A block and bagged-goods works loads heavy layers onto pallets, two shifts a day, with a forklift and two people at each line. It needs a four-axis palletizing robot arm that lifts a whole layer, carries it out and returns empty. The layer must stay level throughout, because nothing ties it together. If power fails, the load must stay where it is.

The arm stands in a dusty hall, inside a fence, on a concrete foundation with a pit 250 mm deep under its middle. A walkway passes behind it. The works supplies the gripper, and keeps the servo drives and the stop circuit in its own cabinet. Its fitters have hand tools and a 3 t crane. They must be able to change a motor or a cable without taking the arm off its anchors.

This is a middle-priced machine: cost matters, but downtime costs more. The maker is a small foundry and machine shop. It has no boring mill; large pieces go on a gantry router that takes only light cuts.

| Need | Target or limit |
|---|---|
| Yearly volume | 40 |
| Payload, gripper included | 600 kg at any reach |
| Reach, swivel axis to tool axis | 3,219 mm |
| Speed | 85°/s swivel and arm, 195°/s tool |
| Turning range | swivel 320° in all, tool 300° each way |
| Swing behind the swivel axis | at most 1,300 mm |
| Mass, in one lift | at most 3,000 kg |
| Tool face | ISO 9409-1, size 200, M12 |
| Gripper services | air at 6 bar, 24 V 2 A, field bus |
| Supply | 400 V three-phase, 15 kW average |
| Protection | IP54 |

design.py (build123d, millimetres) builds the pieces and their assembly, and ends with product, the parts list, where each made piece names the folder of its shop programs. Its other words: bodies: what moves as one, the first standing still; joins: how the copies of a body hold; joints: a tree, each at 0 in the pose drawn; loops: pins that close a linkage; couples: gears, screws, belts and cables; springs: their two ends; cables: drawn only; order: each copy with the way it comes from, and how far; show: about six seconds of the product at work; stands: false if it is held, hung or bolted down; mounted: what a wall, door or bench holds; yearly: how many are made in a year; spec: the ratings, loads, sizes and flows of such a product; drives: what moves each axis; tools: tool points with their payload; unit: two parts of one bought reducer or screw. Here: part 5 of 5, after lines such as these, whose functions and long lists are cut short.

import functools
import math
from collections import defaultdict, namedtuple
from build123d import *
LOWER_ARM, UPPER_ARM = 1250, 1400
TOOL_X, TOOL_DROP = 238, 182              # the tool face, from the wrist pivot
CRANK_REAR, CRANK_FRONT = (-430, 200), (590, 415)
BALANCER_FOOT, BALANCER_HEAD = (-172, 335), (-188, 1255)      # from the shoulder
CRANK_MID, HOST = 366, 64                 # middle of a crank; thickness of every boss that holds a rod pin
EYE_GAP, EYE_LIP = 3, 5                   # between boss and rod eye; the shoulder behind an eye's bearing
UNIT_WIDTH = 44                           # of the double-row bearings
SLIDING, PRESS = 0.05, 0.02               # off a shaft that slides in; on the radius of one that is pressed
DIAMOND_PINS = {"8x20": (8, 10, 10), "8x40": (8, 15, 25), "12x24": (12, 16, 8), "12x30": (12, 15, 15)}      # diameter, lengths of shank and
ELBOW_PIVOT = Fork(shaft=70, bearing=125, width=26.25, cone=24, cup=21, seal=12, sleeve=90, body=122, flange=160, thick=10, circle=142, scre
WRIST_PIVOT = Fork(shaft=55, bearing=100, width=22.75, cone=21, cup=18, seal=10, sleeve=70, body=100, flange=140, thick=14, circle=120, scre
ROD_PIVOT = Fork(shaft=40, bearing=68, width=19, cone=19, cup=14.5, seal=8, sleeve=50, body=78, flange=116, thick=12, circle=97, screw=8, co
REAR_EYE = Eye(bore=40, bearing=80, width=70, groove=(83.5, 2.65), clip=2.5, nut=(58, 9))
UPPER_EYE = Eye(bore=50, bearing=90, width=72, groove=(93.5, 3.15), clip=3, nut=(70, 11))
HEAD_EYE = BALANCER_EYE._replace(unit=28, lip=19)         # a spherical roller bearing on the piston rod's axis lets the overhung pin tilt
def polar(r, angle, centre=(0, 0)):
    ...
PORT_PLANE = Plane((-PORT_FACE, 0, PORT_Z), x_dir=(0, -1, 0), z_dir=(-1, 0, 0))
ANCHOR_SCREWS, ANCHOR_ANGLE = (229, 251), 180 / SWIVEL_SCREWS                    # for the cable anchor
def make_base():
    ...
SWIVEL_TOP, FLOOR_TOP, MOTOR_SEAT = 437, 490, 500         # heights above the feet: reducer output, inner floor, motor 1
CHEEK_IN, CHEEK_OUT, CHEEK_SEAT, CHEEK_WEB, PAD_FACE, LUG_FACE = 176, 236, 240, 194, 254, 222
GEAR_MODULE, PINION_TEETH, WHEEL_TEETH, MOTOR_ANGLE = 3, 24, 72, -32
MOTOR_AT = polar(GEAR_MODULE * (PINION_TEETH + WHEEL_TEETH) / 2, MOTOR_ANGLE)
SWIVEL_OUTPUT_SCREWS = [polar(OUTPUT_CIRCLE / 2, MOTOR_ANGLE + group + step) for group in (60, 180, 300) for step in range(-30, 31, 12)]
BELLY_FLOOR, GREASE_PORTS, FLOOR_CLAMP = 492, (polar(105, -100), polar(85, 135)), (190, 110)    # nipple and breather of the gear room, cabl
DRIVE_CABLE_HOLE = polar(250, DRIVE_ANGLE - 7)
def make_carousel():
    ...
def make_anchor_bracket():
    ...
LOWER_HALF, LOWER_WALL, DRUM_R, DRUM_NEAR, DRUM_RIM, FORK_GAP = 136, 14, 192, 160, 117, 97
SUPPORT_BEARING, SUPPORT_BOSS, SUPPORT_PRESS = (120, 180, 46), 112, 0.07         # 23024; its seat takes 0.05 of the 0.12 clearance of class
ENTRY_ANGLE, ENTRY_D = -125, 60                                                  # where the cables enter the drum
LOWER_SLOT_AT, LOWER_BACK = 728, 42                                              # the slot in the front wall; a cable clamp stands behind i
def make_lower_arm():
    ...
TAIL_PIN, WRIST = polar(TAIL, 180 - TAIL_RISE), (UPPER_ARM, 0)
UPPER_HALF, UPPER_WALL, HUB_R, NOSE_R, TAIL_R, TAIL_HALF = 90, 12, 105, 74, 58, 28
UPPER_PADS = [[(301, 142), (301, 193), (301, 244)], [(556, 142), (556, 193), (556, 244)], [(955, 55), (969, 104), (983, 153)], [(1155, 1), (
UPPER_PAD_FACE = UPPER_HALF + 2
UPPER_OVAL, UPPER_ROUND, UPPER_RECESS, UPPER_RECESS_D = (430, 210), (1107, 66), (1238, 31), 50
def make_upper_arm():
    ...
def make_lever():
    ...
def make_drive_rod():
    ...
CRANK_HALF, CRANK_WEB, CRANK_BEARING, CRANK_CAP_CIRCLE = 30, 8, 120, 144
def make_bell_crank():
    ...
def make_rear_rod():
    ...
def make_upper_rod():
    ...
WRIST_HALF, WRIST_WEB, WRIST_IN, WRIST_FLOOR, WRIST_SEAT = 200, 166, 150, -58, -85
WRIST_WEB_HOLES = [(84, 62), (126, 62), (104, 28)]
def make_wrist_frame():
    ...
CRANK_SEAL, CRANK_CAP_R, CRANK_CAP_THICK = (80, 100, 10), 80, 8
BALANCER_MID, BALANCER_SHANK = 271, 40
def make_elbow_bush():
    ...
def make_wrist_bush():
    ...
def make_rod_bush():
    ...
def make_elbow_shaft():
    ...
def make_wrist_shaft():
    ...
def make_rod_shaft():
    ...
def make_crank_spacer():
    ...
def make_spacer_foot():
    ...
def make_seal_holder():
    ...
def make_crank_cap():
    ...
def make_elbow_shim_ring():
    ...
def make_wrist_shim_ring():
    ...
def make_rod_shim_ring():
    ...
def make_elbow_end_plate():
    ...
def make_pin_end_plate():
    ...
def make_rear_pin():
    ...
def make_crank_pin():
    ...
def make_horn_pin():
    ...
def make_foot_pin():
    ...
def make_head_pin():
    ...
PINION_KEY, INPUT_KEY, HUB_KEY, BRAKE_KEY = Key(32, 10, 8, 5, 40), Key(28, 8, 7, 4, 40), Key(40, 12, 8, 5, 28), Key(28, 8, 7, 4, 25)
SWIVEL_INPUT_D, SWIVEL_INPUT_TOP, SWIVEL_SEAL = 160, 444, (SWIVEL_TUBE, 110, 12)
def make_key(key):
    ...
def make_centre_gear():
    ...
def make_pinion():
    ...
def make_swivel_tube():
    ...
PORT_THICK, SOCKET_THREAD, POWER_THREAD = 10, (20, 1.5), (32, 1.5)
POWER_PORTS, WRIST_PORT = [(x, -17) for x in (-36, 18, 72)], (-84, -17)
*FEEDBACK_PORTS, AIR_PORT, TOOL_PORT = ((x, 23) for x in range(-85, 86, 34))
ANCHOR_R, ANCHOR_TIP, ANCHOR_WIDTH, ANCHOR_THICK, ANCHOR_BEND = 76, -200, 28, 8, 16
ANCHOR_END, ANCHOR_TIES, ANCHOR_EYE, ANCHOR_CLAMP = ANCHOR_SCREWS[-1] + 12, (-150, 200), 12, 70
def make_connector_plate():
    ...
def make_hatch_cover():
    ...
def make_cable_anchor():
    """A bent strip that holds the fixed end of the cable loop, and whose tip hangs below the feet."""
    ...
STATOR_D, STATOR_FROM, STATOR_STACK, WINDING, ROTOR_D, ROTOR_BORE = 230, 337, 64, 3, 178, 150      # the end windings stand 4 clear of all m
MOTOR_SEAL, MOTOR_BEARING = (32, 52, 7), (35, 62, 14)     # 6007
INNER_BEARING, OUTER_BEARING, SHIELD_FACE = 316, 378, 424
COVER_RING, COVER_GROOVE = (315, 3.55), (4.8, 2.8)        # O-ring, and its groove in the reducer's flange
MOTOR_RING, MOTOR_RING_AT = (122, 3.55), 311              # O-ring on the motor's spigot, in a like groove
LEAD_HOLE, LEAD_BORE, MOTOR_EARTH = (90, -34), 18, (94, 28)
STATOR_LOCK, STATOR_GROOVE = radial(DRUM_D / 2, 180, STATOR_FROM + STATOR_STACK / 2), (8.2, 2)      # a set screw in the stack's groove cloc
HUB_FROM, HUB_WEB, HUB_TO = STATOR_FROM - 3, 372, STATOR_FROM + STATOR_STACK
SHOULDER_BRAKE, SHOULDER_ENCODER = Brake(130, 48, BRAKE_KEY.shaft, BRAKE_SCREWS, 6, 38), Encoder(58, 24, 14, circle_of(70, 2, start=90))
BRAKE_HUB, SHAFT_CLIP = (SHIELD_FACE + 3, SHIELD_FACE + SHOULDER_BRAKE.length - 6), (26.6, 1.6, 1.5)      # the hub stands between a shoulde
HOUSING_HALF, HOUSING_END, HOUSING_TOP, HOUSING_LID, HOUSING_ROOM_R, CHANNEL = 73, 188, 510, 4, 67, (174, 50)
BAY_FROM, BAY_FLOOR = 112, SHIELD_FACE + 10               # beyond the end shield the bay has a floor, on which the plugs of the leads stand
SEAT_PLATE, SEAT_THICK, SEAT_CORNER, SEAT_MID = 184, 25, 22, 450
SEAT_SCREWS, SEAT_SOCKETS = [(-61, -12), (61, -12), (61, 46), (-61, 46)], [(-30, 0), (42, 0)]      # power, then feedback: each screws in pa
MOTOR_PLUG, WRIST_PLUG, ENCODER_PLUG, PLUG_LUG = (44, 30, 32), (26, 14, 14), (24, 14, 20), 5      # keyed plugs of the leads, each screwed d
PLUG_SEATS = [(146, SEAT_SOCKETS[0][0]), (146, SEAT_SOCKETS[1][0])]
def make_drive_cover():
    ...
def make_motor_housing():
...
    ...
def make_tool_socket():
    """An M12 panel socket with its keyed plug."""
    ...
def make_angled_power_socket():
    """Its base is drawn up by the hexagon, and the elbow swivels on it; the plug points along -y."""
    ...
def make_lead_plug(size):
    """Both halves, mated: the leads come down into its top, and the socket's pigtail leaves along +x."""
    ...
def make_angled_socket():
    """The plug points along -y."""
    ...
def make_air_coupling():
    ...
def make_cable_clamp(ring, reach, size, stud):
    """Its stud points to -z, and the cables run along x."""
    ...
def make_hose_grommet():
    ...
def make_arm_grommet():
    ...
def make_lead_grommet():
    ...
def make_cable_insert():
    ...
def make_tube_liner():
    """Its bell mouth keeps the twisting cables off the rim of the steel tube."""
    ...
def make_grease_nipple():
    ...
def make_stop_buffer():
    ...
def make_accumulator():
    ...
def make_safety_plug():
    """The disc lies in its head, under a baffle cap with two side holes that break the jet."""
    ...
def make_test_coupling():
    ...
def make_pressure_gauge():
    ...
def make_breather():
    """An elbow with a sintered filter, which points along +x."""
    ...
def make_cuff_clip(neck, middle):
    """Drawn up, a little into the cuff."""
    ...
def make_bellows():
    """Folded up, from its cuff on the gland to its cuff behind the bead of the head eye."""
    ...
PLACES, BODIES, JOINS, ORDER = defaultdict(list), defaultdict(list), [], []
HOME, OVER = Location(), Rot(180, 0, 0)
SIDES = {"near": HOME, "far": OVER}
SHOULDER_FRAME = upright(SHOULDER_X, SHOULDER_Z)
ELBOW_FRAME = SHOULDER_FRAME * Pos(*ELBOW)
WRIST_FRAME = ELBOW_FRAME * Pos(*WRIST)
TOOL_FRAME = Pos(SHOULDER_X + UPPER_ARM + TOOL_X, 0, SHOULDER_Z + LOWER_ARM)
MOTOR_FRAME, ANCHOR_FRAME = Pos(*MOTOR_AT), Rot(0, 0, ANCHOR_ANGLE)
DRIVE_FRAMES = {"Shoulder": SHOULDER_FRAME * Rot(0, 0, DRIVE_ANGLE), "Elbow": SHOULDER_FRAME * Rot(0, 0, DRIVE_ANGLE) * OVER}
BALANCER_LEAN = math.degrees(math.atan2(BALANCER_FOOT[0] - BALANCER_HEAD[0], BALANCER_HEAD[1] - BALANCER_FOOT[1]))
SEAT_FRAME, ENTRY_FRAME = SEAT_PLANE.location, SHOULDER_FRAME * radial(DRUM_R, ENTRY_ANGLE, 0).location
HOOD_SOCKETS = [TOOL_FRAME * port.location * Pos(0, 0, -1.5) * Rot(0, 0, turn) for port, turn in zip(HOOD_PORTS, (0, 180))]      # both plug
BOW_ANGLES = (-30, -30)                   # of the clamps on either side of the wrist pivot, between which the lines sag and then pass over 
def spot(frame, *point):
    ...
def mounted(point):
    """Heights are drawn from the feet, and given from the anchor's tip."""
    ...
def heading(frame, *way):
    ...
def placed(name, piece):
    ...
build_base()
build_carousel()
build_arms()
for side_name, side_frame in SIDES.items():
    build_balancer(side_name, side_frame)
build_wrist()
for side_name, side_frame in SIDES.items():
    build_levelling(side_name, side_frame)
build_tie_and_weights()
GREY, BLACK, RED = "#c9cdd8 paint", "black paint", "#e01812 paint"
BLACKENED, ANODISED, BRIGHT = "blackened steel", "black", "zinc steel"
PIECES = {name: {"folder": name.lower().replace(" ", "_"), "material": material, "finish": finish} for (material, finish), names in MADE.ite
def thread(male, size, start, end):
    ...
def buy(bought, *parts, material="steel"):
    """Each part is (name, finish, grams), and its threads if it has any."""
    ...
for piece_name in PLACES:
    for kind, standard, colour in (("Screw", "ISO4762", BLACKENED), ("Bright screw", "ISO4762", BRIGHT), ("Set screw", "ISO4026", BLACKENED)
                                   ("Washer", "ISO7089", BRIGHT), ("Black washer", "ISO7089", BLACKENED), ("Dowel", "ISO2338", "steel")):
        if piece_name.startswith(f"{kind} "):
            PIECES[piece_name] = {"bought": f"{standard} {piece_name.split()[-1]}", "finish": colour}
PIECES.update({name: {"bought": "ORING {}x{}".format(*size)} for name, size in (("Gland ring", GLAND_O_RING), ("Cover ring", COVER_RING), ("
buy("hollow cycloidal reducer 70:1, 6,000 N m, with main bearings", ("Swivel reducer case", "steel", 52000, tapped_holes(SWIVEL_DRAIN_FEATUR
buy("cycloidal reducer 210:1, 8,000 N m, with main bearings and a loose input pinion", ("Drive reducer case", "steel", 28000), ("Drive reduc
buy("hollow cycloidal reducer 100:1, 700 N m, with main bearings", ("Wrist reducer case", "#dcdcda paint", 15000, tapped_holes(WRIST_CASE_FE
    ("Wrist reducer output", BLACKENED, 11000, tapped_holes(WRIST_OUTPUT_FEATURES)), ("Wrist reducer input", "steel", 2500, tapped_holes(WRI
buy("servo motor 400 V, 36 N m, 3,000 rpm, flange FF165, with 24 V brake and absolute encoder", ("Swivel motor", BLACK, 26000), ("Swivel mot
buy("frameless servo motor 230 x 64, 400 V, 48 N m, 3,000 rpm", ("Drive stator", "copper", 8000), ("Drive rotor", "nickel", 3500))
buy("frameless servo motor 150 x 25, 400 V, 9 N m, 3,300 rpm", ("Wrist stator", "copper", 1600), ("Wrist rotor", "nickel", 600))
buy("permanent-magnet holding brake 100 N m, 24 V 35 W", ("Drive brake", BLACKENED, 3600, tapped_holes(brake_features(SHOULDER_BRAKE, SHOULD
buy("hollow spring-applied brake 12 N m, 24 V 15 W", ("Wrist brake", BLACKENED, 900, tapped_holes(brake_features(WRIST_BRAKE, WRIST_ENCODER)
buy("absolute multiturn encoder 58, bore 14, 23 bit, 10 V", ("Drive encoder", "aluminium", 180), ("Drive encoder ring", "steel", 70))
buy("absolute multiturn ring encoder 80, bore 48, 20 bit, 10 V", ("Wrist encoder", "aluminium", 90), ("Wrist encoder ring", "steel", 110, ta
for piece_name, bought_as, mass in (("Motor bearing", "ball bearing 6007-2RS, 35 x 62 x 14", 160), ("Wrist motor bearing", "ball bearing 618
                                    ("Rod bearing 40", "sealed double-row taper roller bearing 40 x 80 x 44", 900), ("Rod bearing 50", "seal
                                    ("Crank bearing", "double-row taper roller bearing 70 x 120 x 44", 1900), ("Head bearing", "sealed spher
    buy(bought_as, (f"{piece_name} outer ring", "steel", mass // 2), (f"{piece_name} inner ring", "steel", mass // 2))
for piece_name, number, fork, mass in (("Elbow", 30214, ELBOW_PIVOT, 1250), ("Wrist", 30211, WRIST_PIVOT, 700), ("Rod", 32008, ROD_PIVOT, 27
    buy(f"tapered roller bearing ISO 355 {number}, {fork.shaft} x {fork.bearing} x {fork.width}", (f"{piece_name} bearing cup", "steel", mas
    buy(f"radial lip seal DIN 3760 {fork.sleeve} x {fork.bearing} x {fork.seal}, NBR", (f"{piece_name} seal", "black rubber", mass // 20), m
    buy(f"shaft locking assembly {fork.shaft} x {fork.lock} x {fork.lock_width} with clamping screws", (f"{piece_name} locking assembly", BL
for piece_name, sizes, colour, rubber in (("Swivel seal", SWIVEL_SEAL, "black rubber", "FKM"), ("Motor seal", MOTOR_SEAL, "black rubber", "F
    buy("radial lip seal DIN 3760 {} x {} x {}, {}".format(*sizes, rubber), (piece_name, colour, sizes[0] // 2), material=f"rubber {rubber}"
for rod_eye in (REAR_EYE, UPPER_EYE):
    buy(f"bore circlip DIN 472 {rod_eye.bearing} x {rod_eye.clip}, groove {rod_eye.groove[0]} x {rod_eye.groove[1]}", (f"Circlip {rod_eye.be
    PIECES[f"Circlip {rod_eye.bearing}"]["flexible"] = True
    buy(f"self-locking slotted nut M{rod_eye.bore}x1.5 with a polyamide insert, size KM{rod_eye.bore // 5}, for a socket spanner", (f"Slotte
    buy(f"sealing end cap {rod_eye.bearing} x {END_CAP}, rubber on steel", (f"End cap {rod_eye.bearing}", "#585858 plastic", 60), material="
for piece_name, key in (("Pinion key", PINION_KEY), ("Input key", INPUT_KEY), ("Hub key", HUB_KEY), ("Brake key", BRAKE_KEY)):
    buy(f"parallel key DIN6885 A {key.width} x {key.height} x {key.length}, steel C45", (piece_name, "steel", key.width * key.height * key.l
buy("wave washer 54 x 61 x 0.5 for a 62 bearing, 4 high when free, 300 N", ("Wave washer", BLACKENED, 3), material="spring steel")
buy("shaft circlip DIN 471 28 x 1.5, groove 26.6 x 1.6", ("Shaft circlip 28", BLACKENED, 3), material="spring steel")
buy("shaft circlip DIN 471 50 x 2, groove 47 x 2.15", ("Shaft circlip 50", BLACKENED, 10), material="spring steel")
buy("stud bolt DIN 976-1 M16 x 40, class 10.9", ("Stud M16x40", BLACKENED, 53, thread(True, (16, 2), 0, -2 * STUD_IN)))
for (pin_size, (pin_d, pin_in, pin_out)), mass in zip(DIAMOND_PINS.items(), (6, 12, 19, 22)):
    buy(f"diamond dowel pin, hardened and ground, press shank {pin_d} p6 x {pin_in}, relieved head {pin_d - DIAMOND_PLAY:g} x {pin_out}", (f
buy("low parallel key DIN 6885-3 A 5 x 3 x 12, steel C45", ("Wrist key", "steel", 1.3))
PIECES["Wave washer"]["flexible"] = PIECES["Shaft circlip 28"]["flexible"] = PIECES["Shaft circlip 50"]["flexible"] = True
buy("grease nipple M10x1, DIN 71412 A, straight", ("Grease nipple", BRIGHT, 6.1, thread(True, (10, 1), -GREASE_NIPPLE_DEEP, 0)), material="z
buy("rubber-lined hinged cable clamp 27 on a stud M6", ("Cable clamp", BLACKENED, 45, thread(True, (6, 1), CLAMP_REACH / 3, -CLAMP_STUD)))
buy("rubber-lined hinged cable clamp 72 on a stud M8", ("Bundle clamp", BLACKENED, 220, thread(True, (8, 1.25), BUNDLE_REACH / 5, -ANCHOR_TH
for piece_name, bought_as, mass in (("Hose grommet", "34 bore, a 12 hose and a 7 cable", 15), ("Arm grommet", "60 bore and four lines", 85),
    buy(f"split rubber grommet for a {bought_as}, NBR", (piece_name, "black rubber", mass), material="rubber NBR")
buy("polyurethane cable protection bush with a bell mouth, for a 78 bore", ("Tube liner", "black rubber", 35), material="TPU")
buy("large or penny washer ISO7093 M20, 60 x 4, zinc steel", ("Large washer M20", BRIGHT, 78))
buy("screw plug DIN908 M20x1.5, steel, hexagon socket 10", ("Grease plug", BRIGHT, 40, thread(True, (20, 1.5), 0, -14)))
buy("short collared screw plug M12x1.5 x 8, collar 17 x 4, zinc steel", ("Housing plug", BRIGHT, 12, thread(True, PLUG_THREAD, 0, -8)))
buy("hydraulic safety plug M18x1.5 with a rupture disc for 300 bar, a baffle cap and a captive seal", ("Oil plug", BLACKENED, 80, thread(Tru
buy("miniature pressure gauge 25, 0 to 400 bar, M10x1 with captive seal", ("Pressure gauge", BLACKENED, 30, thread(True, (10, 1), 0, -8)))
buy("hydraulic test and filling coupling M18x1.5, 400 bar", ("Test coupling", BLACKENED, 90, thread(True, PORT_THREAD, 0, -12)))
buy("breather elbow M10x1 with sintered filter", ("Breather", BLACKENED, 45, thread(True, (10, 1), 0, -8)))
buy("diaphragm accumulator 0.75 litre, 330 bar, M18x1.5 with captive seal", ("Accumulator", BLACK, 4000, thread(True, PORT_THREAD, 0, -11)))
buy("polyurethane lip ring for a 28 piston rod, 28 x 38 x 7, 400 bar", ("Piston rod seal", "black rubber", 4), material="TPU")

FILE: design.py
buy("polyurethane lip ring for a 46 piston, 46 x 36 x 7, 400 bar", ("Piston ring", "black rubber", 5), material="TPU")
buy("guide band 9.5 x 1.5 of bronze-filled PTFE, cut from the roll for a 46 bore", ("Guide band", "#6b4a2a plastic", 6), material="PTFE")
buy("guide band 9.5 x 1.5 of bronze-filled PTFE, cut from the roll for a 28 rod", ("Rod guide band", "#6b4a2a plastic", 4), material="PTFE")
PIECES["Guide band"]["flexible"] = PIECES["Rod guide band"]["flexible"] = True
buy("polyurethane wiper in a steel case for a 28 piston rod, 28 x 38 x 5 / 8", ("Wiper", "black rubber", 8), material="TPU")
buy("ear clip 66 x 7 x 0.6", ("Cuff clip", BLACKENED, 7))
buy("open-ended ear clip 44 x 7 x 0.6", ("Head cuff clip", BLACKENED, 5))
PIECES["Head cuff clip"]["flexible"] = True
buy("vented rod bellows 148, cuffs 58 and 37, 550 stroke", ("Bellows", "black rubber", 450), material="rubber NBR")
buy("polyurethane stop buffer 46 x 12, stud M10", ("Stop buffer", "#7a2c34 plastic", 50, thread(True, (10, 1.5), 0, -14)), material="TPU")
# Power, feedback and tool plugs differ in shell or thread and fit no other's socket; each axis has its own key
for piece_name, bought_as, colour, mass, stud, deep in (
        ("Panel power socket", "M40 panel power socket, 4 + 4 poles, 70 A 630 V", "nickel", 420, POWER_THREAD, SOCKET_STUD), ("Angled power socket", "M40 angled swivel power socket, 4 + 4 poles, 70 A 630 V", BLACK, 520, POWER_THREAD, 12),
        ("Panel socket", "M23 panel power socket, 4 + 4 poles, 30 A 630 V", "nickel", 120, SOCKET_THREAD, SOCKET_STUD), ("Angled socket", "M23 angled swivel power socket, 4 + 4 poles, 30 A 630 V", BLACK, 150, SOCKET_THREAD, 12),
        ("Panel signal socket", "M23 panel signal socket, 12 poles, 7 A 160 V", "nickel", 100, SOCKET_THREAD, SOCKET_STUD), ("Angled signal socket", "M23 angled swivel signal socket, 12 poles, 7 A 160 V", BLACK, 130, SOCKET_THREAD, 12),
        ("Tool socket", "M12 panel socket, 8 poles, 2 A 30 V", "nickel", 50, SOCKET_THREAD, SOCKET_STUD)):
    buy(f"{bought_as}, with cable clamp and coded plug, M{stud[0]}x{stud[1]}", (piece_name, colour, mass, thread(True, stud, 0, -deep)), material="zinc")
for piece_name, bought_as, mass in (("Motor plug", "4 + 4 poles, 70 A 630 V", 70), ("Wrist motor plug", "4 + 4 poles, 20 A 630 V", 10), ("Encoder plug", "12 poles, 3 A 50 V", 8)):
    buy(f"keyed and latched wire-to-wire connector with a fixing lug, {bought_as}", (piece_name, "black plastic", mass), material="PBT-GF30")
buy("sealed rotary union with slip ring, one air way of 10 bar and 8 rings of 2 A 30 V, IP65", ("Rotary union housing", "aluminium", 140), ("Rotary union rotor", "steel", 380))
buy("bulkhead air coupling M20x1.5, 10 bar", ("Air coupling", "nickel", 70, thread(True, SOCKET_THREAD, 0, -SOCKET_STUD)), material="brass")

RISING, FALLING, ACROSS = [0, 0, 1], [0, 0, -1], [0, 1, 0]
LINE_PORTS = dict(zip(("shoulder power", "swivel power", "elbow power", "wrist power", "elbow feedback", "wrist feedback", "swivel feedback", "shoulder feedback", "air", "tool"),
                      (*POWER_PORTS, WRIST_PORT, *FEEDBACK_PORTS, AIR_PORT, TOOL_PORT)))
# The middle of the bundle in the base, from the insert in the tube through the anchor's clamp. 1,100 of it hang free and take the twist of axis 1, 165 degrees a metre
CLAMP_X = ANCHOR_R + ANCHOR_THICK + BUNDLE_REACH
BASE_LOOP, BASE_BEND = [(0, 0, FLOOR_TOP - INSERT_DEEP), (0, 0, 170), (-250, 0, 170), (-230, 240, 120), (CLAMP_X, 240, ANCHOR_CLAMP), (CLAMP_X, -220, ANCHOR_CLAMP), (20, -220, ANCHOR_CLAMP)], 100
# The wrist's lines lie in an S in the carousel's belly, from the floor clamp to the grommet in the arm's drum: 760 long, of which the shoulder draws out 670 at full lean
BELLY_LOOP, BELLY_BEND = [*((x, FLOOR_CLAMP[1], BELLY_FLOOR + CLAMP_REACH) for x in (FLOOR_CLAMP[0] - 15, 255)), (405, 132, 738), (346, 73, 780), (245, 73, 635), (186, 15, 676)], 43
WRIST_SAG, WRIST_BOW = (-140, -4), (10, 80)      # the lines are 360 long from clamp to clamp, of which the raised arm draws out 335
CHEEK_WAYS = [polar(23, -75, DRIVE_CABLE_HOLE), polar(29, -22, DRIVE_CABLE_HOLE)]      # power, then feedback: low in the hole, where the lever passes over them


def waypoint(body, frame, point, way):
    return [body, spot(frame, *point), heading(frame, *way)]


def strand(body, frame, corners, radius, offset=(0, 0, 0)):
    """One line of a bundle whose middle runs through the corners, which are rounded to radius; offset is its place at the start."""
    corners, offset = [Vector(corner) for corner in corners], Vector(offset)
    ways = [(b - a).normalized() for a, b in zip(corners, corners[1:])]
    points = [(corners[0] + offset, ways[0])]
    for corner, before, after in zip(corners[1:], ways, ways[1:]):
        angle, axis = before.get_angle(after), Axis((0, 0, 0), before.cross(after))
        start = corner - before * radius * math.tan(math.radians(angle / 2))
        centre = start + axis.direction.cross(before) * radius
        points += [(centre + (start + offset - centre).rotate(axis, turn), before.rotate(axis, turn)) for turn in (0, angle / 2, angle)]
        offset = offset.rotate(axis, angle)
    return [waypoint(body, frame, point, way) for point, way in [*points, (corners[-1] + offset, ways[-1])]]


def line_at(line):
    return polar(BUNDLE_R, LINES[line][1])


def through_swivel(line):
    """From its socket in the base round the loop, and up through the tube of axis 1."""
    top, *loop = strand("base", ANCHOR_FRAME, BASE_LOOP, BASE_BEND, (*polar(BUNDLE_R, LINES[line][1] - ANCHOR_ANGLE), 0))
    return [waypoint("base", PORT_PLANE.location, (*LINE_PORTS[line], z), FALLING) for z in (PORT_THICK - SOCKET_STUD, -70)] + [
        *([body, point, [-v for v in way]] for body, point, way in loop[::-1]), ["carousel", top[1], RISING], ["carousel", [*line_at(line), FLOOR_TOP], RISING]]


def to_swivel_motor(k):
    y, _, length, rise = SERVO_PLUGS[k]
    return [waypoint("carousel", MOTOR_FRAME, (-SERVO / 2 - rise, y, SERVO_SOCKET_Z - length), RISING)]


def to_drive(drive, k):
    """Round the motor of axis 1 and through a cheek, to a plug on the seat plate."""
    way, (x, _, z), start = -1 if drive == "Shoulder" else 1, spot(SHOULDER_FRAME, *CHEEK_WAYS[k]), line_at(f"{drive.lower()} {('power', 'feedback')[k]}")
    corners = {"Shoulder": [[(*start, 590), (228, 35, 565), (228, -90, 635), (x, -100, z)], [(*start, 525), (62, 11, 525), (252, 11, 530), (x, -120, 650), (x, -120, z)]],
               "Elbow": [[(*start, 640), (40, 75, 700), (x - 3, 60, 725), (x, 150, z)], [(*start, 690), (40, 30, 715), (215, 25, 735), (x, 60, z)]]}[drive][k]
    length, rise = (POWER_PLUG[1:], (PLUG_LENGTH, ELBOW_RISE))[k]
    return [*strand("carousel", HOME, [(*start, FLOOR_TOP), *corners, (x, way * CHEEK_OUT, z)], (68, 30)[k])[1:],
            waypoint("carousel", DRIVE_FRAMES[drive] * SEAT_FRAME, (SEAT_SOCKETS[k][0], -length, SEAT_THICK + rise), ACROSS)]


def to_wrist(line):
    """From clamp to clamp: into the lower arm's drum, up the arm, round the back of the elbow, along the upper arm, out on its far side and over the wrist pivot. The bows between are the slack of each joint."""
    left, across = BUNDLE[line]

    def run(body, frame, *points):
        return [waypoint(body, frame, (*polar(left, angle + 90, (x, y)), z + across), (*polar(1, angle), 0)) for x, y, z, angle in points]

    return [["carousel", [60, 85 - 1.5 * across, 565 + 1.5 * left], [0.8, 0.6, 0]],
            *strand("carousel", HOME, [*BELLY_LOOP, spot(ENTRY_FRAME, 0, 0, 50)], BELLY_BEND, (0, -across, left))[:-1],
            *run("lower arm", SHOULDER_FRAME, *((*polar(r, ENTRY_ANGLE), 0, ENTRY_ANGLE + 180) for r in (DRUM_R + 6, DRUM_R - 22)), (110, 200, 0, 72), (150, 430, 0, 90),
                 (LOWER_WALL + CLAMP_REACH - LOWER_BACK, LOWER_SLOT_AT, 0, 90), (105, 920, 0, 90), (-70, 1095, 0, 155)),
            *run("upper arm", ELBOW_FRAME, (-175, -10, 0, 90), (-115, 165, 0, 40), (80, 230, -20, 0), (*UPPER_PADS[0][1], UPPER_WALL + CLAMP_REACH - UPPER_HALF, 0), (640, 190, -20, -10), (980, 95, 0, -15)),
            waypoint("upper arm", ELBOW_FRAME, (UPPER_ROUND[0] + 0.8 * across, UPPER_ROUND[1] + left, 0.55 * across - 82), (0.55, -0.1, -0.8)),
            *run("upper arm", ELBOW_FRAME, (*UPPER_PADS[3][1], -UPPER_PAD_FACE - CLAMP_REACH, BOW_ANGLES[0]), (UPPER_ARM + WRIST_SAG[0], WRIST_SAG[1], -UPPER_PAD_FACE - CLAMP_REACH, 0)),
            *run("wrist", WRIST_FRAME, (*WRIST_BOW, CLAMP_REACH - WRIST_IN, 5), (*WRIST_WEB_HOLES[0], CLAMP_REACH - WRIST_IN, BOW_ANGLES[1]))]


def from_wrist_clamp(line, run):
    """The line's place in the wrist's clamp, and a point that far on, about the tool's axis."""
    left, across = BUNDLE[line]
    start = polar(left, BOW_ANGLES[1] + 90, WRIST_WEB_HOLES[0])
    return [(x - TOOL_X, WRIST_IN - CLAMP_REACH - across, y) for x, y in (start, polar(run, BOW_ANGLES[1], start))]


def to_hood(k):
    """The feedback cable crosses low, behind the hood."""
    tip = waypoint("wrist", HOOD_SOCKETS[k], (0, -PLUG_LENGTH, ELBOW_RISE), ACROSS)
    return [*strand("wrist", TOOL_FRAME, [*from_wrist_clamp("wrist feedback", 38), (-122, 100, -25), (-122, -60, -25), (-112, -112, 5), (-60, -112, 13)], 32)[1:-2], tip] if k else [tip]


def to_union(line, k):
    """Up beside the hood, over its lid and down the wrist tube."""
    x, y = UNION_LINES[k]
    return strand("wrist", TOOL_FRAME, [*from_wrist_clamp(line, 42 + 8 * k), (x, 122 + 12 * k, 100), (x, y, 100), (x, y, UNION_TOP)], 40)[1:]


def cable(d, *runs):
    return {"d": d, "finish": "black rubber", "through": [[body, mounted(point), way] for run in runs for body, point, way in run]}


def lead(d, body, frame, *corners):
    return cable(d, strand(body, frame, corners, 3.1 * d))


CABLES = []
for kind, kind_name in enumerate(("power", "feedback")):
    for axis_name, runs in (("swivel", [to_swivel_motor(kind)]), ("shoulder", [to_drive("Shoulder", kind)]), ("elbow", [to_drive("Elbow", kind)]), ("wrist", [to_wrist(f"wrist {kind_name}"), to_hood(kind)])):
        CABLES.append(cable(LINES[f"{axis_name} {kind_name}"][0], through_swivel(f"{axis_name} {kind_name}"), *runs))
CABLES += [cable(LINES[line_name][0], through_swivel(line_name), to_wrist(line_name), to_union(line_name, kind)) for kind, line_name in enumerate(("air", "tool"))]

# Inside each drive: the leads of stator, brake, earth screw and encoder go to their plugs, and a pigtail from each plug to its socket
for drive_frame in DRIVE_FRAMES.values():
    (plug_x, power_y), (_, signal_y), plug_top, socket_back = *PLUG_SEATS, BAY_FLOOR + MOTOR_PLUG[2], HOUSING_END + SEAT_THICK - 12
    CABLES += [lead(size, "carousel", drive_frame, *corners) for size, *corners in (
        (MOTOR_LEAD, (*LEAD_HOLE, STATOR_FROM + STATOR_STACK + WINDING), (*LEAD_HOLE, 498), (plug_x + 6, power_y - 6, 498), (plug_x + 6, power_y - 6, plug_top)),
        (4, (SHOULDER_BRAKE.d / 2, 0, 458), (95, 0, 458), (95, 0, 485), (plug_x - 14, power_y + 4, 485), (plug_x - 14, power_y + 4, plug_top)),
        (6, (MOTOR_EARTH[0] + 8, MOTOR_EARTH[1], SHIELD_FACE + 2), (MOTOR_EARTH[0] + 8, MOTOR_EARTH[1], 488), (plug_x + 4, power_y + 8, 488), (plug_x + 4, power_y + 8, plug_top)),
        (5, (SHOULDER_ENCODER.d / 2, 0, 484), (50, 0, 484), (80, signal_y + 2, 484), (plug_x, signal_y, 484), (plug_x, signal_y, BAY_FLOOR + ENCODER_PLUG[2])),
        (16, (plug_x + MOTOR_PLUG[0] / 2, power_y, SEAT_MID), (socket_back, power_y, SEAT_MID)),
        (5, (plug_x + ENCODER_PLUG[0] / 2, signal_y, SEAT_MID), (socket_back, signal_y, SEAT_MID)))]
motor_plug, encoder_plug, socket_back = *WRIST_PLUG_FRAMES, HOOD_R - 13.5
CABLES += [lead(size, "wrist", TOOL_FRAME, *corners) for size, *corners in (
    (4, (*WRIST_LEAD_HOLE, WRIST_STACK + WRIST_STATOR[2] + WRIST_WINDING), (*WRIST_LEAD_HOLE, 30), spot(motor_plug, 0, 0, 30), spot(motor_plug, 0, 0, WRIST_PLUG[2])),
    (3, (*polar(WRIST_BRAKE.d / 2 - 4, 105), WRIST_BRAKE.length), (*polar(WRIST_BRAKE.d / 2 - 4, 105), 35), spot(motor_plug, 8, 0, 35), spot(motor_plug, 8, 0, WRIST_PLUG[2])),
    (3, (0, -WRIST_ENCODER.d / 2, 32.5), (0, -56, 32.5), spot(encoder_plug, 0, 0, 32.5), spot(encoder_plug, 0, 0, ENCODER_PLUG[2])),
    (4, spot(motor_plug, WRIST_PLUG[0] / 2, 0, 9), spot(motor_plug, 32, 0, 9), (-3, 66, 13), (-3, socket_back, 13)),
    (3, spot(encoder_plug, ENCODER_PLUG[0] / 2, 0, 9), spot(encoder_plug, 32, 0, 9), (0, -66, 13), (0, -socket_back, 13)),
    (3, (4, socket_back, 13), (4, 66, 13), (34, 56, 2), (*polar(64, 40), 2)))]


def hinge(name, on, moves, at, axis=ACROSS, **more):
    return {"name": name, "type": "hinge", "on": on, "moves": moves, "at": mounted(at), "axis": axis, **more}


def pin_loop(first, second, at):
    return {"between": [first, second], "at": mounted(at), "axis": ACROSS}


JOINTS = [
    hinge("swivel", "base", "carousel", [0, 0, SWIVEL_TOP], RISING, range=[-180, 180]),
    # Axes 2 and 3 share a limit in the controller, which keeps the elbow within the range below
    hinge("shoulder", "carousel", "lower arm", spot(SHOULDER_FRAME, 0, 0), range=[-45, 90], after={"elbow drive": 20}),
    hinge("elbow drive", "carousel", "lever", spot(SHOULDER_FRAME, 0, 0), range=[-15.5, 120], after={"shoulder": 52}),
    hinge("elbow", "lower arm", "upper arm", spot(ELBOW_FRAME, 0, 0), range=[-65, 45]),
    hinge("drive rod foot", "lever", "drive rod", spot(SHOULDER_FRAME, *TAIL_PIN)),
    hinge("wrist pivot", "upper arm", "wrist", spot(WRIST_FRAME, 0, 0)),
    hinge("flange", "wrist", "flange", spot(TOOL_FRAME, 0, 0, TOOL_BACK), RISING, range=[-360, 360]),
    hinge("swivel input", "carousel", "swivel input", [0, 0, SWIVEL_TOP], RISING),
    hinge("swivel rotor", "carousel", "swivel rotor", [*MOTOR_AT, MOTOR_SEAT], RISING),
    hinge("shoulder rotor", "carousel", "shoulder rotor", spot(SHOULDER_FRAME, 0, 0, HUB_FROM)),
    hinge("elbow rotor", "carousel", "elbow rotor", spot(SHOULDER_FRAME, 0, 0, -HUB_FROM)),
    hinge("wrist rotor", "wrist", "wrist rotor", spot(TOOL_FRAME, 0, 0, ROTOR_SEAT), RISING)]
LOOPS = [pin_loop("drive rod", "upper arm", spot(ELBOW_FRAME, *TAIL_PIN))]
for side_name, out in (("near", 1), ("far", -1)):
    rear_eye, foot_pin, head_pin = out * (CRANK_MID + HOST / 2 + EYE_GAP + REAR_EYE.width / 2), *(spot(SHOULDER_FRAME, *at, out * BALANCER_MID) for at in (BALANCER_FOOT, BALANCER_HEAD))
    JOINTS += [hinge(f"{side_name} crank", "lower arm", f"{side_name} crank", spot(ELBOW_FRAME, 0, 0, out * CRANK_MID)),
               hinge(f"{side_name} rear rod", "carousel", f"{side_name} rear rod", spot(SHOULDER_FRAME, *CRANK_REAR, rear_eye)),
               hinge(f"{side_name} balancer", "carousel", f"{side_name} cylinder", foot_pin),
               {"name": f"{side_name} stroke", "type": "slide", "on": f"{side_name} cylinder", "moves": f"{side_name} piston", "at": mounted(foot_pin), "axis": heading(SHOULDER_FRAME, *polar(1, 90 + BALANCER_LEAN))}]
    LOOPS += [pin_loop(f"{side_name} rear rod", f"{side_name} crank", spot(ELBOW_FRAME, *CRANK_REAR, rear_eye)), pin_loop(f"{side_name} piston", "lower arm", head_pin),
              pin_loop("upper rods", "wrist", spot(WRIST_FRAME, *CRANK_FRONT, out * UPPER_ROD_MID))]
JOINTS.append(hinge("upper rods", "near crank", "upper rods", spot(ELBOW_FRAME, *CRANK_FRONT, UPPER_ROD_MID)))
LOOPS.append(pin_loop("upper rods", "far crank", spot(ELBOW_FRAME, *CRANK_FRONT, -UPPER_ROD_MID)))

if __name__ == "__main__":
    assembly = Compound(children=[
        *placed("Base", make_base()),  # Base
        *placed("Connector plate", make_connector_plate()),  # Connector plate
        *placed("Hatch cover", make_hatch_cover()),  # Hatch cover
        *placed("Panel power socket", make_power_socket()),  # Panel power socket
        *placed("Panel socket", make_socket()),  # Panel socket
        *placed("Panel signal socket", make_socket()),  # Panel signal socket
        *placed("Tool socket", make_tool_socket()),  # Tool socket
        *placed("Air coupling", make_air_coupling()),  # Air coupling
        *placed("Screw M6x16", make_screw(6, 16)),  # Screw M6x16
        *placed("Washer M8", make_washer(*WASHERS[8])),  # Washer M8
        *placed("Bright screw M8x16", make_screw(8, 16)),  # Bright screw M8x16
        *placed("Swivel reducer case", make_swivel_case()),  # Swivel reducer case
        *placed("Swivel reducer output", make_swivel_output()),  # Swivel reducer output
        *placed("Swivel reducer input", make_swivel_input()),  # Swivel reducer input
        *placed("Screw M12x80", make_screw(12, 80)),  # Screw M12x80
        *placed("Centre gear", make_centre_gear()),  # Centre gear
        *placed("Screw M8x30", make_screw(8, 30)),  # Screw M8x30
        *placed("Swivel seal", make_lip_seal(*SWIVEL_SEAL)),  # Swivel seal
        *placed("Diamond pin 8x40", make_diamond_pin(*DIAMOND_PINS["8x40"])),  # Diamond pin 8x40
        *placed("Diamond pin 12x30", make_diamond_pin(*DIAMOND_PINS["12x30"])),  # Diamond pin 12x30
        *placed("Carousel", make_carousel()),  # Carousel
        *placed("Swivel tube", make_swivel_tube()),  # Swivel tube
        *placed("Tube liner", make_tube_liner()),  # Tube liner
        *placed("Cable insert", make_cable_insert()),  # Cable insert
        *placed("Grease nipple", make_grease_nipple()),  # Grease nipple
        *placed("Breather", make_breather()),  # Breather
        *placed("Cable clamp", make_cable_clamp(CLAMP_RING, CLAMP_REACH, 6, CLAMP_STUD)),  # Cable clamp
        *placed("Foot pin", make_foot_pin()),  # Foot pin
        *placed("Screw M8x20", make_screw(8, 20)),  # Screw M8x20
        *placed("Screw M16x150", make_screw(16, 150)),  # Screw M16x150
        *placed("Cable anchor", make_cable_anchor()),  # Cable anchor
        *placed("Bundle clamp", make_cable_clamp(BUNDLE_CLAMP, BUNDLE_REACH, 8, ANCHOR_THICK)),  # Bundle clamp
        *placed("Swivel motor", make_servo_case()),  # Swivel motor
        *placed("Swivel motor rotor", make_servo_rotor()),  # Swivel motor rotor
        *placed("Pinion key", make_key(PINION_KEY)),  # Pinion key
        *placed("Pinion", make_pinion()),  # Pinion
        *placed("Set screw M8x12", make_set_screw(8, 12)),  # Set screw M8x12
        *placed("Screw M10x30", make_screw(10, 30)),  # Screw M10x30
        *placed("Lever", make_lever()),  # Lever
        *placed("Rod bearing cup", make_cup(ROD_PIVOT)),  # Rod bearing cup
        *placed("Rod bearing cone", make_cone(ROD_PIVOT)),  # Rod bearing cone
        *placed("Rod shim ring", make_rod_shim_ring()),  # Rod shim ring
        *placed("Rod seal", make_lip_seal(ROD_PIVOT.sleeve, ROD_PIVOT.bearing, ROD_PIVOT.seal)),  # Rod seal
        *placed("Lower arm", make_lower_arm()),  # Lower arm
        *placed("Stop buffer", make_stop_buffer()),  # Stop buffer
        *placed("Arm grommet", make_arm_grommet()),  # Arm grommet
        *placed("Head pin", make_head_pin()),  # Head pin
        *placed("Lever bearing outer ring", make_outer_ring(*SUPPORT_BEARING, SUPPORT_PRESS / 2)),  # Lever bearing outer ring
        *placed("Lever bearing inner ring", make_inner_ring(*SUPPORT_BEARING)),  # Lever bearing inner ring
        *placed("Drive reducer case", make_drive_case()),  # Drive reducer case
        *placed("Drive reducer output", make_drive_output()),  # Drive reducer output
        *placed("Drive reducer input", make_drive_input()),  # Drive reducer input
        *placed("Diamond pin 12x24", make_diamond_pin(*DIAMOND_PINS["12x24"])),  # Diamond pin 12x24
        *placed("Cover ring", make_o_ring(*COVER_RING)),  # Cover ring
        *placed("Drive cover", make_drive_cover()),  # Drive cover
        *placed("Motor housing", make_motor_housing()),  # Motor housing
        *placed("Motor ring", make_o_ring(*MOTOR_RING)),  # Motor ring
        *placed("Motor seal", make_lip_seal(*MOTOR_SEAL)),  # Motor seal
        *placed("Drive stator", make_stator(STATOR_D, ROTOR_D + 2, STATOR_STACK, WINDING, STATOR_GROOVE)),  # Drive stator
        *placed("Set screw M8x16", make_set_screw(8, 16)),  # Set screw M8x16
        *placed("Grease plug", make_plug(20, 14, 25)),  # Grease plug
        *placed("Clamp ring", make_clamp_ring()),  # Clamp ring
        *placed("Bright screw M6x20", make_screw(6, 20)),  # Bright screw M6x20
        *placed("Screw M12x120", make_screw(12, 120)),  # Screw M12x120
        *placed("Wave washer", make_wave_washer()),  # Wave washer
        *placed("Rotor shaft", make_rotor_shaft()),  # Rotor shaft
        *placed("Hub key", make_key(HUB_KEY)),  # Hub key
        *placed("Rotor hub", make_rotor_hub()),  # Rotor hub
        *placed("Drive rotor", make_washer(ROTOR_BORE, ROTOR_D, HUB_TO - HUB_FROM - 3)),  # Drive rotor
        *placed("Motor bearing outer ring", make_outer_ring(*MOTOR_BEARING)),  # Motor bearing outer ring
        *placed("Motor bearing inner ring", make_inner_ring(*MOTOR_BEARING, PRESS / 4)),  # Motor bearing inner ring
        *placed("Input key", make_key(INPUT_KEY)),  # Input key
        *placed("Brake key", make_key(BRAKE_KEY)),  # Brake key
        *placed("End shield", make_end_shield()),  # End shield
        *placed("Screw M5x20", make_screw(5, 20)),  # Screw M5x20
        *placed("Lead grommet", make_lead_grommet()),  # Lead grommet
        *placed("Washer M6", make_washer(*WASHERS[6])),  # Washer M6
        *placed("Bright screw M6x16", make_screw(6, 16)),  # Bright screw M6x16
        *placed("Drive brake", make_brake_body(SHOULDER_BRAKE, SHOULDER_ENCODER)),  # Drive brake
        *placed("Drive brake hub", make_brake_hub(SHOULDER_BRAKE, BRAKE_KEY, SHOULDER_BRAKE.bore)),  # Drive brake hub
        *placed("Screw M6x50", make_screw(6, 50)),  # Screw M6x50
        *placed("Shaft circlip 28", make_shaft_circlip(SHAFT_CLIP, 3.2)),  # Shaft circlip 28
        *placed("Drive encoder ring", make_drive_encoder_ring()),  # Drive encoder ring
        *placed("Drive encoder", make_encoder_body(SHOULDER_ENCODER)),  # Drive encoder
        *placed("Screw M4x10", make_screw(4, 10)),  # Screw M4x10
        *placed("Screw M5x12", make_screw(5, 12)),  # Screw M5x12
        *placed("Screw M8x120", make_screw(8, 120)),  # Screw M8x120
        *placed("Brake housing", make_brake_housing()),  # Brake housing
        *placed("Seat plate", make_seat_plate()),  # Seat plate
        *placed("Angled power socket", make_angled_power_socket()),  # Angled power socket
        *placed("Angled signal socket", make_angled_socket()),  # Angled signal socket
        *placed("Motor plug", make_lead_plug(MOTOR_PLUG)),  # Motor plug
        *placed("Encoder plug", make_lead_plug(ENCODER_PLUG)),  # Encoder plug
        *placed("Housing plug", make_plug(12, 8, 17)),  # Housing plug
        *placed("Screw M8x90", make_screw(8, 90)),  # Screw M8x90
        *placed("Housing lid", make_housing_lid()),  # Housing lid
        *placed("Screw M5x16", make_screw(5, 16)),  # Screw M5x16
        *placed("Angled socket", make_angled_socket()),  # Angled socket
        *placed("Drive rod", make_drive_rod()),  # Drive rod
        *placed("Rod bush", make_rod_bush()),  # Rod bush
        *placed("Screw M8x16", make_screw(8, 16)),  # Screw M8x16
        *placed("Rod shaft", make_rod_shaft()),  # Rod shaft
        *placed("Rod locking assembly", make_locking_assembly(ROD_PIVOT)),  # Rod locking assembly
        *placed("Upper arm", make_upper_arm()),  # Upper arm
        *placed("Elbow bearing cup", make_cup(ELBOW_PIVOT)),  # Elbow bearing cup
        *placed("Elbow bearing cone", make_cone(ELBOW_PIVOT)),  # Elbow bearing cone
        *placed("Elbow shim ring", make_elbow_shim_ring()),  # Elbow shim ring
        *placed("Elbow seal", make_lip_seal(ELBOW_PIVOT.sleeve, ELBOW_PIVOT.bearing, ELBOW_PIVOT.seal)),  # Elbow seal
        *placed("Wrist bearing cup", make_cup(WRIST_PIVOT)),  # Wrist bearing cup
        *placed("Wrist bearing cone", make_cone(WRIST_PIVOT)),  # Wrist bearing cone
        *placed("Wrist shim ring", make_wrist_shim_ring()),  # Wrist shim ring
        *placed("Wrist seal", make_lip_seal(WRIST_PIVOT.sleeve, WRIST_PIVOT.bearing, WRIST_PIVOT.seal)),  # Wrist seal
        *placed("Elbow bush", make_elbow_bush()),  # Elbow bush
        *placed("Bright screw M10x30", make_screw(10, 30)),  # Bright screw M10x30
        *placed("Elbow shaft", make_elbow_shaft()),  # Elbow shaft
        *placed("Elbow locking assembly", make_locking_assembly(ELBOW_PIVOT)),  # Elbow locking assembly
        *placed("Foot eye", make_foot_eye()),  # Foot eye
        *placed("Cylinder tube", make_cylinder_tube()),  # Cylinder tube
        *placed("Cylinder collar", make_cylinder_collar()),  # Cylinder collar
        *placed("Manifold", make_manifold()),  # Manifold
        *placed("Rod bearing 40 outer ring", make_outer_ring(REAR_EYE.bore, REAR_EYE.bearing, UNIT_WIDTH, PRESS)),  # Rod bearing 40 outer ring
        *placed("Rod bearing 40 inner ring", make_inner_ring(REAR_EYE.bore, REAR_EYE.bearing, UNIT_WIDTH)),  # Rod bearing 40 inner ring
        *placed("Circlip 80", make_circlip(REAR_EYE)),  # Circlip 80
        *placed("Piston rod", make_piston_rod()),  # Piston rod
        *placed("Stud M16x40", make_bar(16, -2 * STUD_IN, 0)),  # Stud M16x40
        *placed("Piston", make_piston()),  # Piston
        *placed("Piston ring", make_piston_seal()),  # Piston ring
        *placed("Guide band", make_guide_band(GUIDE_BAND[0], GUIDE_BAND[1] - SLIDING, GUIDE_BAND[2])),  # Guide band
        *placed("Rod guide band", make_guide_band(*ROD_BAND)),  # Rod guide band
        *placed("Wiper", make_wiper()),  # Wiper
        *placed("Gland", make_gland()),  # Gland
        *placed("Gland ring", make_o_ring(*GLAND_O_RING)),  # Gland ring
        *placed("Piston rod seal", make_lip_seal(*ROD_SEAL)),  # Piston rod seal
        *placed("Screw M10x70", make_screw(10, 70)),  # Screw M10x70
        *placed("Screw M8x25", make_screw(8, 25)),  # Screw M8x25
        *placed("Bellows", make_bellows()),  # Bellows
        *placed("Cuff clip", make_cuff_clip(GLAND_NECK, GLAND_TOP - 6.5)),  # Cuff clip
        *placed("Head cuff clip", make_cuff_clip(CUFF_GROOVE[0], BALANCER_LENGTH - HEAD_NECK - CLIP_WIDTH / 2 - 0.2)),  # Head cuff clip
        *placed("Head bearing outer ring", make_outer_ring(HEAD_EYE.bore, HEAD_EYE.bearing, HEAD_EYE.unit, PRESS)),  # Head bearing outer ring
        *placed("Head bearing inner ring", make_inner_ring(HEAD_EYE.bore, HEAD_EYE.bearing, HEAD_EYE.unit)),  # Head bearing inner ring
        *placed("Head eye", make_head_eye()),  # Head eye
        *placed("Accumulator", make_accumulator()),  # Accumulator
        *placed("Test coupling", make_test_coupling()),  # Test coupling
        *placed("Oil plug", make_safety_plug()),  # Oil plug
        *placed("Pressure gauge", make_pressure_gauge()),  # Pressure gauge
        *placed("Pin end plate", make_pin_end_plate()),  # Pin end plate
        *placed("Screw M6x20", make_screw(6, 20)),  # Screw M6x20
        *placed("Wrist reducer case", make_wrist_case()),  # Wrist reducer case
        *placed("Wrist reducer output", make_wrist_output()),  # Wrist reducer output
        *placed("Wrist reducer input", make_wrist_input()),  # Wrist reducer input
        *placed("Diamond pin 8x20", make_diamond_pin(*DIAMOND_PINS["8x20"])),  # Diamond pin 8x20
        *placed("Wrist motor barrel", make_wrist_motor_barrel()),  # Wrist motor barrel
        *placed("Wrist stator", make_stator(*WRIST_STATOR, WRIST_WINDING, WRIST_GROOVE)),  # Wrist stator
        *placed("Set screw M6x10", make_set_screw(6, 10)),  # Set screw M6x10
        *placed("Wrist rotor shaft", make_wrist_rotor_shaft()),  # Wrist rotor shaft
        *placed("Screw M5x45", make_screw(5, 45)),  # Screw M5x45
        *placed("Wrist rotor", make_washer(*WRIST_ROTOR)),  # Wrist rotor
        *placed("Wrist motor bearing outer ring", make_outer_ring(*WRIST_BEARING)),  # Wrist motor bearing outer ring
        *placed("Wrist motor bearing inner ring", make_inner_ring(*WRIST_BEARING, PRESS / 4)),  # Wrist motor bearing inner ring
        *placed("Wrist shield", make_wrist_shield()),  # Wrist shield
        *placed("Screw M4x16", make_screw(4, 16)),  # Screw M4x16
        *placed("Wrist brake hub", make_brake_hub(WRIST_BRAKE, WRIST_KEY, WRIST_BRAKE.bore + SLIDING, WRIST_JOURNAL + WRIST_BEARING[2])),  # Wrist brake hub
        *placed("Wrist key", make_key(WRIST_KEY)),  # Wrist key
        *placed("Shaft circlip 50", make_shaft_circlip(WRIST_CLIP, 5)),  # Shaft circlip 50
        *placed("Wrist brake", make_brake_body(WRIST_BRAKE, WRIST_ENCODER)),  # Wrist brake
        *placed("Screw M4x30", make_screw(4, 30)),  # Screw M4x30
        *placed("Wrist encoder ring", make_wrist_encoder_ring()),  # Wrist encoder ring
        *placed("Set screw M4x6", make_set_screw(4, 6)),  # Set screw M4x6
        *placed("Wrist encoder", make_encoder_body(WRIST_ENCODER)),  # Wrist encoder
        *placed("Washer M4", make_washer(*WASHERS[4])),  # Washer M4
        *placed("Bright screw M4x10", make_screw(4, 10)),  # Bright screw M4x10
        *placed("Wrist motor plug", make_lead_plug(WRIST_PLUG)),  # Wrist motor plug
        *placed("Wrist hood", make_wrist_hood()),  # Wrist hood
        *placed("Wrist lid", make_wrist_lid()),  # Wrist lid
        *placed("Wrist tube", make_wrist_tube()),  # Wrist tube
        *placed("Hose grommet", make_hose_grommet()),  # Hose grommet
        *placed("Wrist frame", make_wrist_frame()),  # Wrist frame
        *placed("Screw M10x90", make_screw(10, 90)),  # Screw M10x90
        *placed("Rotary union rotor", make_union_rotor()),  # Rotary union rotor
        *placed("Rotary union housing", make_union_housing()),  # Rotary union housing
        *placed("Screw M4x12", make_screw(4, 12)),  # Screw M4x12
        *placed("Tool flange", make_tool_flange()),  # Tool flange
        *placed("Screw M10x25", make_screw(10, 25)),  # Screw M10x25
        *placed("Zero plate", make_zero_plate()),  # Zero plate
        *placed("Cable ring", make_cable_ring()),  # Cable ring
        *placed("Horn pin", make_horn_pin()),  # Horn pin
        *placed("Wrist bush", make_wrist_bush()),  # Wrist bush
        *placed("Wrist shaft", make_wrist_shaft()),  # Wrist shaft
        *placed("Wrist locking assembly", make_locking_assembly(WRIST_PIVOT)),  # Wrist locking assembly
        *placed("Upper rod", make_upper_rod()),  # Upper rod
        *placed("Rod bearing 50 outer ring", make_outer_ring(UPPER_EYE.bore, UPPER_EYE.bearing, UNIT_WIDTH, PRESS)),  # Rod bearing 50 outer ring
        *placed("Rod bearing 50 inner ring", make_inner_ring(UPPER_EYE.bore, UPPER_EYE.bearing, UNIT_WIDTH)),  # Rod bearing 50 inner ring
        *placed("Circlip 90", make_circlip(UPPER_EYE)),  # Circlip 90
        *placed("Slotted nut M50", make_slotted_nut(UPPER_EYE)),  # Slotted nut M50
        *placed("End cap 90", make_end_cap(UPPER_EYE)),  # End cap 90
        *placed("Spacer foot", make_spacer_foot()),  # Spacer foot
        *placed("Crank spacer", make_crank_spacer()),  # Crank spacer
        *placed("Bell crank", make_bell_crank()),  # Bell crank
        *placed("Seal holder", make_seal_holder()),  # Seal holder
        *placed("Crank seal", make_lip_seal(*CRANK_SEAL)),  # Crank seal
        *placed("Crank bearing outer ring", make_outer_ring(ELBOW_PIVOT.shaft, CRANK_BEARING, UNIT_WIDTH, PRESS)),  # Crank bearing outer ring
        *placed("Crank bearing inner ring", make_inner_ring(ELBOW_PIVOT.shaft, CRANK_BEARING, UNIT_WIDTH)),  # Crank bearing inner ring
        *placed("Rear pin", make_rear_pin()),  # Rear pin
        *placed("Elbow end plate", make_elbow_end_plate()),  # Elbow end plate
        *placed("Crank cap", make_crank_cap()),  # Crank cap
        *placed("Crank pin", make_crank_pin()),  # Crank pin
        *placed("Anchor bracket", make_anchor_bracket()),  # Anchor bracket
        *placed("Hose guide", make_hose_guide()),  # Hose guide
        *placed("Screw M12x55", make_screw(12, 55)),  # Screw M12x55
        *placed("Dowel 8x40", make_bar(8, 0, 40)),  # Dowel 8x40
        *placed("Black washer M20", make_washer(*WASHERS[20])),  # Black washer M20
        *placed("Screw M20x65", make_screw(20, 65)),  # Screw M20x65
        *placed("Rear rod", make_rear_rod()),  # Rear rod
        *placed("Slotted nut M40", make_slotted_nut(REAR_EYE)),  # Slotted nut M40
        *placed("End cap 80", make_end_cap(REAR_EYE)),  # End cap 80
        *placed("Tie plate", make_tie_plate()),  # Tie plate
        *placed("Washer M12", make_washer(*WASHERS[12])),  # Washer M12
        *placed("Bright screw M12x110", make_screw(12, 110)),  # Bright screw M12x110
        *placed("Stud M20x380", make_bar(20, -380, 0)),  # Stud M20x380
        *placed("Stud M12x360", make_bar(12, -360, 0)),  # Stud M12x360
        *placed("Counterweight", make_counterweight()),  # Counterweight
        *placed("Large washer M20", make_washer(*LARGE_WASHER)),  # Large washer M20
        *placed("Nut M20", make_nut(20)),  # Nut M20
        *placed("Nut M12", make_nut(12)),  # Nut M12
    ])

product = {
    "name": "Four-axis heavy palletizing robot, 600 kg",
    "yearly": 40,

    "pieces": PIECES,
    "bodies": dict(BODIES),
    # "glue" is retaining compound. All threads get thread locker, which seals them too; the faces round the gear room of axis 1 get liquid gasket.
    # Locking assemblies grip when their own screws are drawn up, stators by shrinking, and O-rings by their stretch
    "joins": JOINS,
    "joints": JOINTS,
    "loops": LOOPS,
    "couples": [
        {"follows": "swivel input", "drive": "swivel", "ratio": 70, "between": ["Swivel reducer input-1", "Swivel reducer output-1"], "unit": True},
        {"follows": "swivel rotor", "drive": "swivel input", "ratio": -WHEEL_TEETH / PINION_TEETH, "between": ["Pinion-1", "Centre gear-1"]},
        {"follows": "shoulder rotor", "drive": "shoulder", "ratio": 210, "between": ["Drive reducer input-1", "Drive reducer output-1"], "unit": True},
        {"follows": "elbow rotor", "drive": "elbow drive", "ratio": 210, "between": ["Drive reducer input-2", "Drive reducer output-2"], "unit": True},
        {"follows": "wrist rotor", "drive": "flange", "ratio": -100, "between": ["Wrist reducer input-1", "Wrist reducer output-1"], "unit": True}],
    "drives": [
        {"joint": "swivel", "by": ["Swivel motor-1", "Swivel motor rotor-1"], "rated": 6000, "peak": 15000, "speed": 85, "brake": True},
        {"joint": "shoulder", "by": ["Drive stator-1", "Drive rotor-1"], "rated": 8000, "peak": 20000, "speed": 85, "brake": True},
        {"joint": "elbow drive", "by": ["Drive stator-2", "Drive rotor-2"], "rated": 8000, "peak": 20000, "speed": 85, "brake": True},
        {"joint": "flange", "by": ["Wrist stator-1", "Wrist rotor-1"], "rated": 700, "peak": 1750, "speed": 195, "brake": True}],
    "tools": [{"on": "Tool flange-1", "at": mounted(spot(TOOL_FRAME, 0, 0, -TOOL_DROP)), "payload_kg": 600}],
    # The four servo drives stand in the buyer's cabinet, on three-phase 400 V, 15 kVA; each has a socket pair on the connector plate.
    # Motor rails, 400 V: axis 1, 22 A; axes 2 and 3, 28 A each; axis 4, 7 A; two and a half times that for a second, which plugs and cores bear.
    # Each motor has its own torsion cable. Axes 1 to 3: 4 x 10 + 4 x 1 mm2 for 90 C, 40 A in the bundle, on 70 A plugs behind 32 A fuses. Axis 4: 4 x 1.5 + 4 x 0.5 mm2, on 30 A plugs behind 10 A fuses.
    # Brake rail, 24 V 6 A: each drive's brake output feeds its brake by the pair in that power cable.
    # Encoder rail, 10 V 0.2 A from each drive: the encoder goes to its feedback input by the feedback cable, 12 x 0.25 mm2, on 12-pole signal plugs.
    # Each winding has a temperature sensor, which trips its drive by a second pair in the power cable. Fuses and the main switch are in the cabinet.
    # The two-channel stop circuit in the cabinet takes the torque off all four drives and drops the brake rail. The arm works inside a fence whose door is in that circuit.
    # The earth screw on the base takes 16 mm2; the fourth core of each power cable ends on the earth screw of its motor's end shield, on bare metal.
    # Tool rail, 24 V 2 A with a field bus, and air, 6 bar: from the connector plate by the tool cable and the hose to the rotary union, and from its face to the gripper.
    "cables": CABLES,
    "order": ORDER,
    "show": [
        {"move": {"swivel": -70, "shoulder": 40, "elbow drive": 58, "flange": 70}, "seconds": 1.5},
        {"move": {"shoulder": 5, "elbow drive": 12}, "seconds": 0.8},
        {"move": {"swivel": 110, "flange": -290}, "seconds": 2.2},
        {"move": {"shoulder": 55, "elbow drive": 35}, "seconds": 0.9},
        {"move": {"swivel": 0, "shoulder": 0, "elbow drive": 0, "flange": 0}, "seconds": 1.5}],
    "springs": [{"copy": f"Bellows-{k + 1}", "from": [f"{side} cylinder", mounted(spot(frame, 0, 0, GLAND_TOP))], "to": [f"{side} piston", mounted(spot(frame, 0, 0, BALANCER_LENGTH - HEAD_NECK))]}
                for k, (side, frame) in enumerate(zip(SIDES, PLACES["Bellows"]))],
    "stands": False,
    "mounted": ["Base-1"],
    "spec": {"grams": 2500000, "volts": 400, "watts": 15000, "ip": 54, "mates": [["Tool flange-1", "PCD 200"]],
             "flows": [{"of": "oil", "bar": 210, "in": mounted(spot(frame, MANIFOLD_ENDS[0] + 20, 0, MANIFOLD_THICK / 2)), "out": mounted(spot(frame, 18, 0, -100)), "bore": 8} for frame in PLACES["Manifold"]]}}
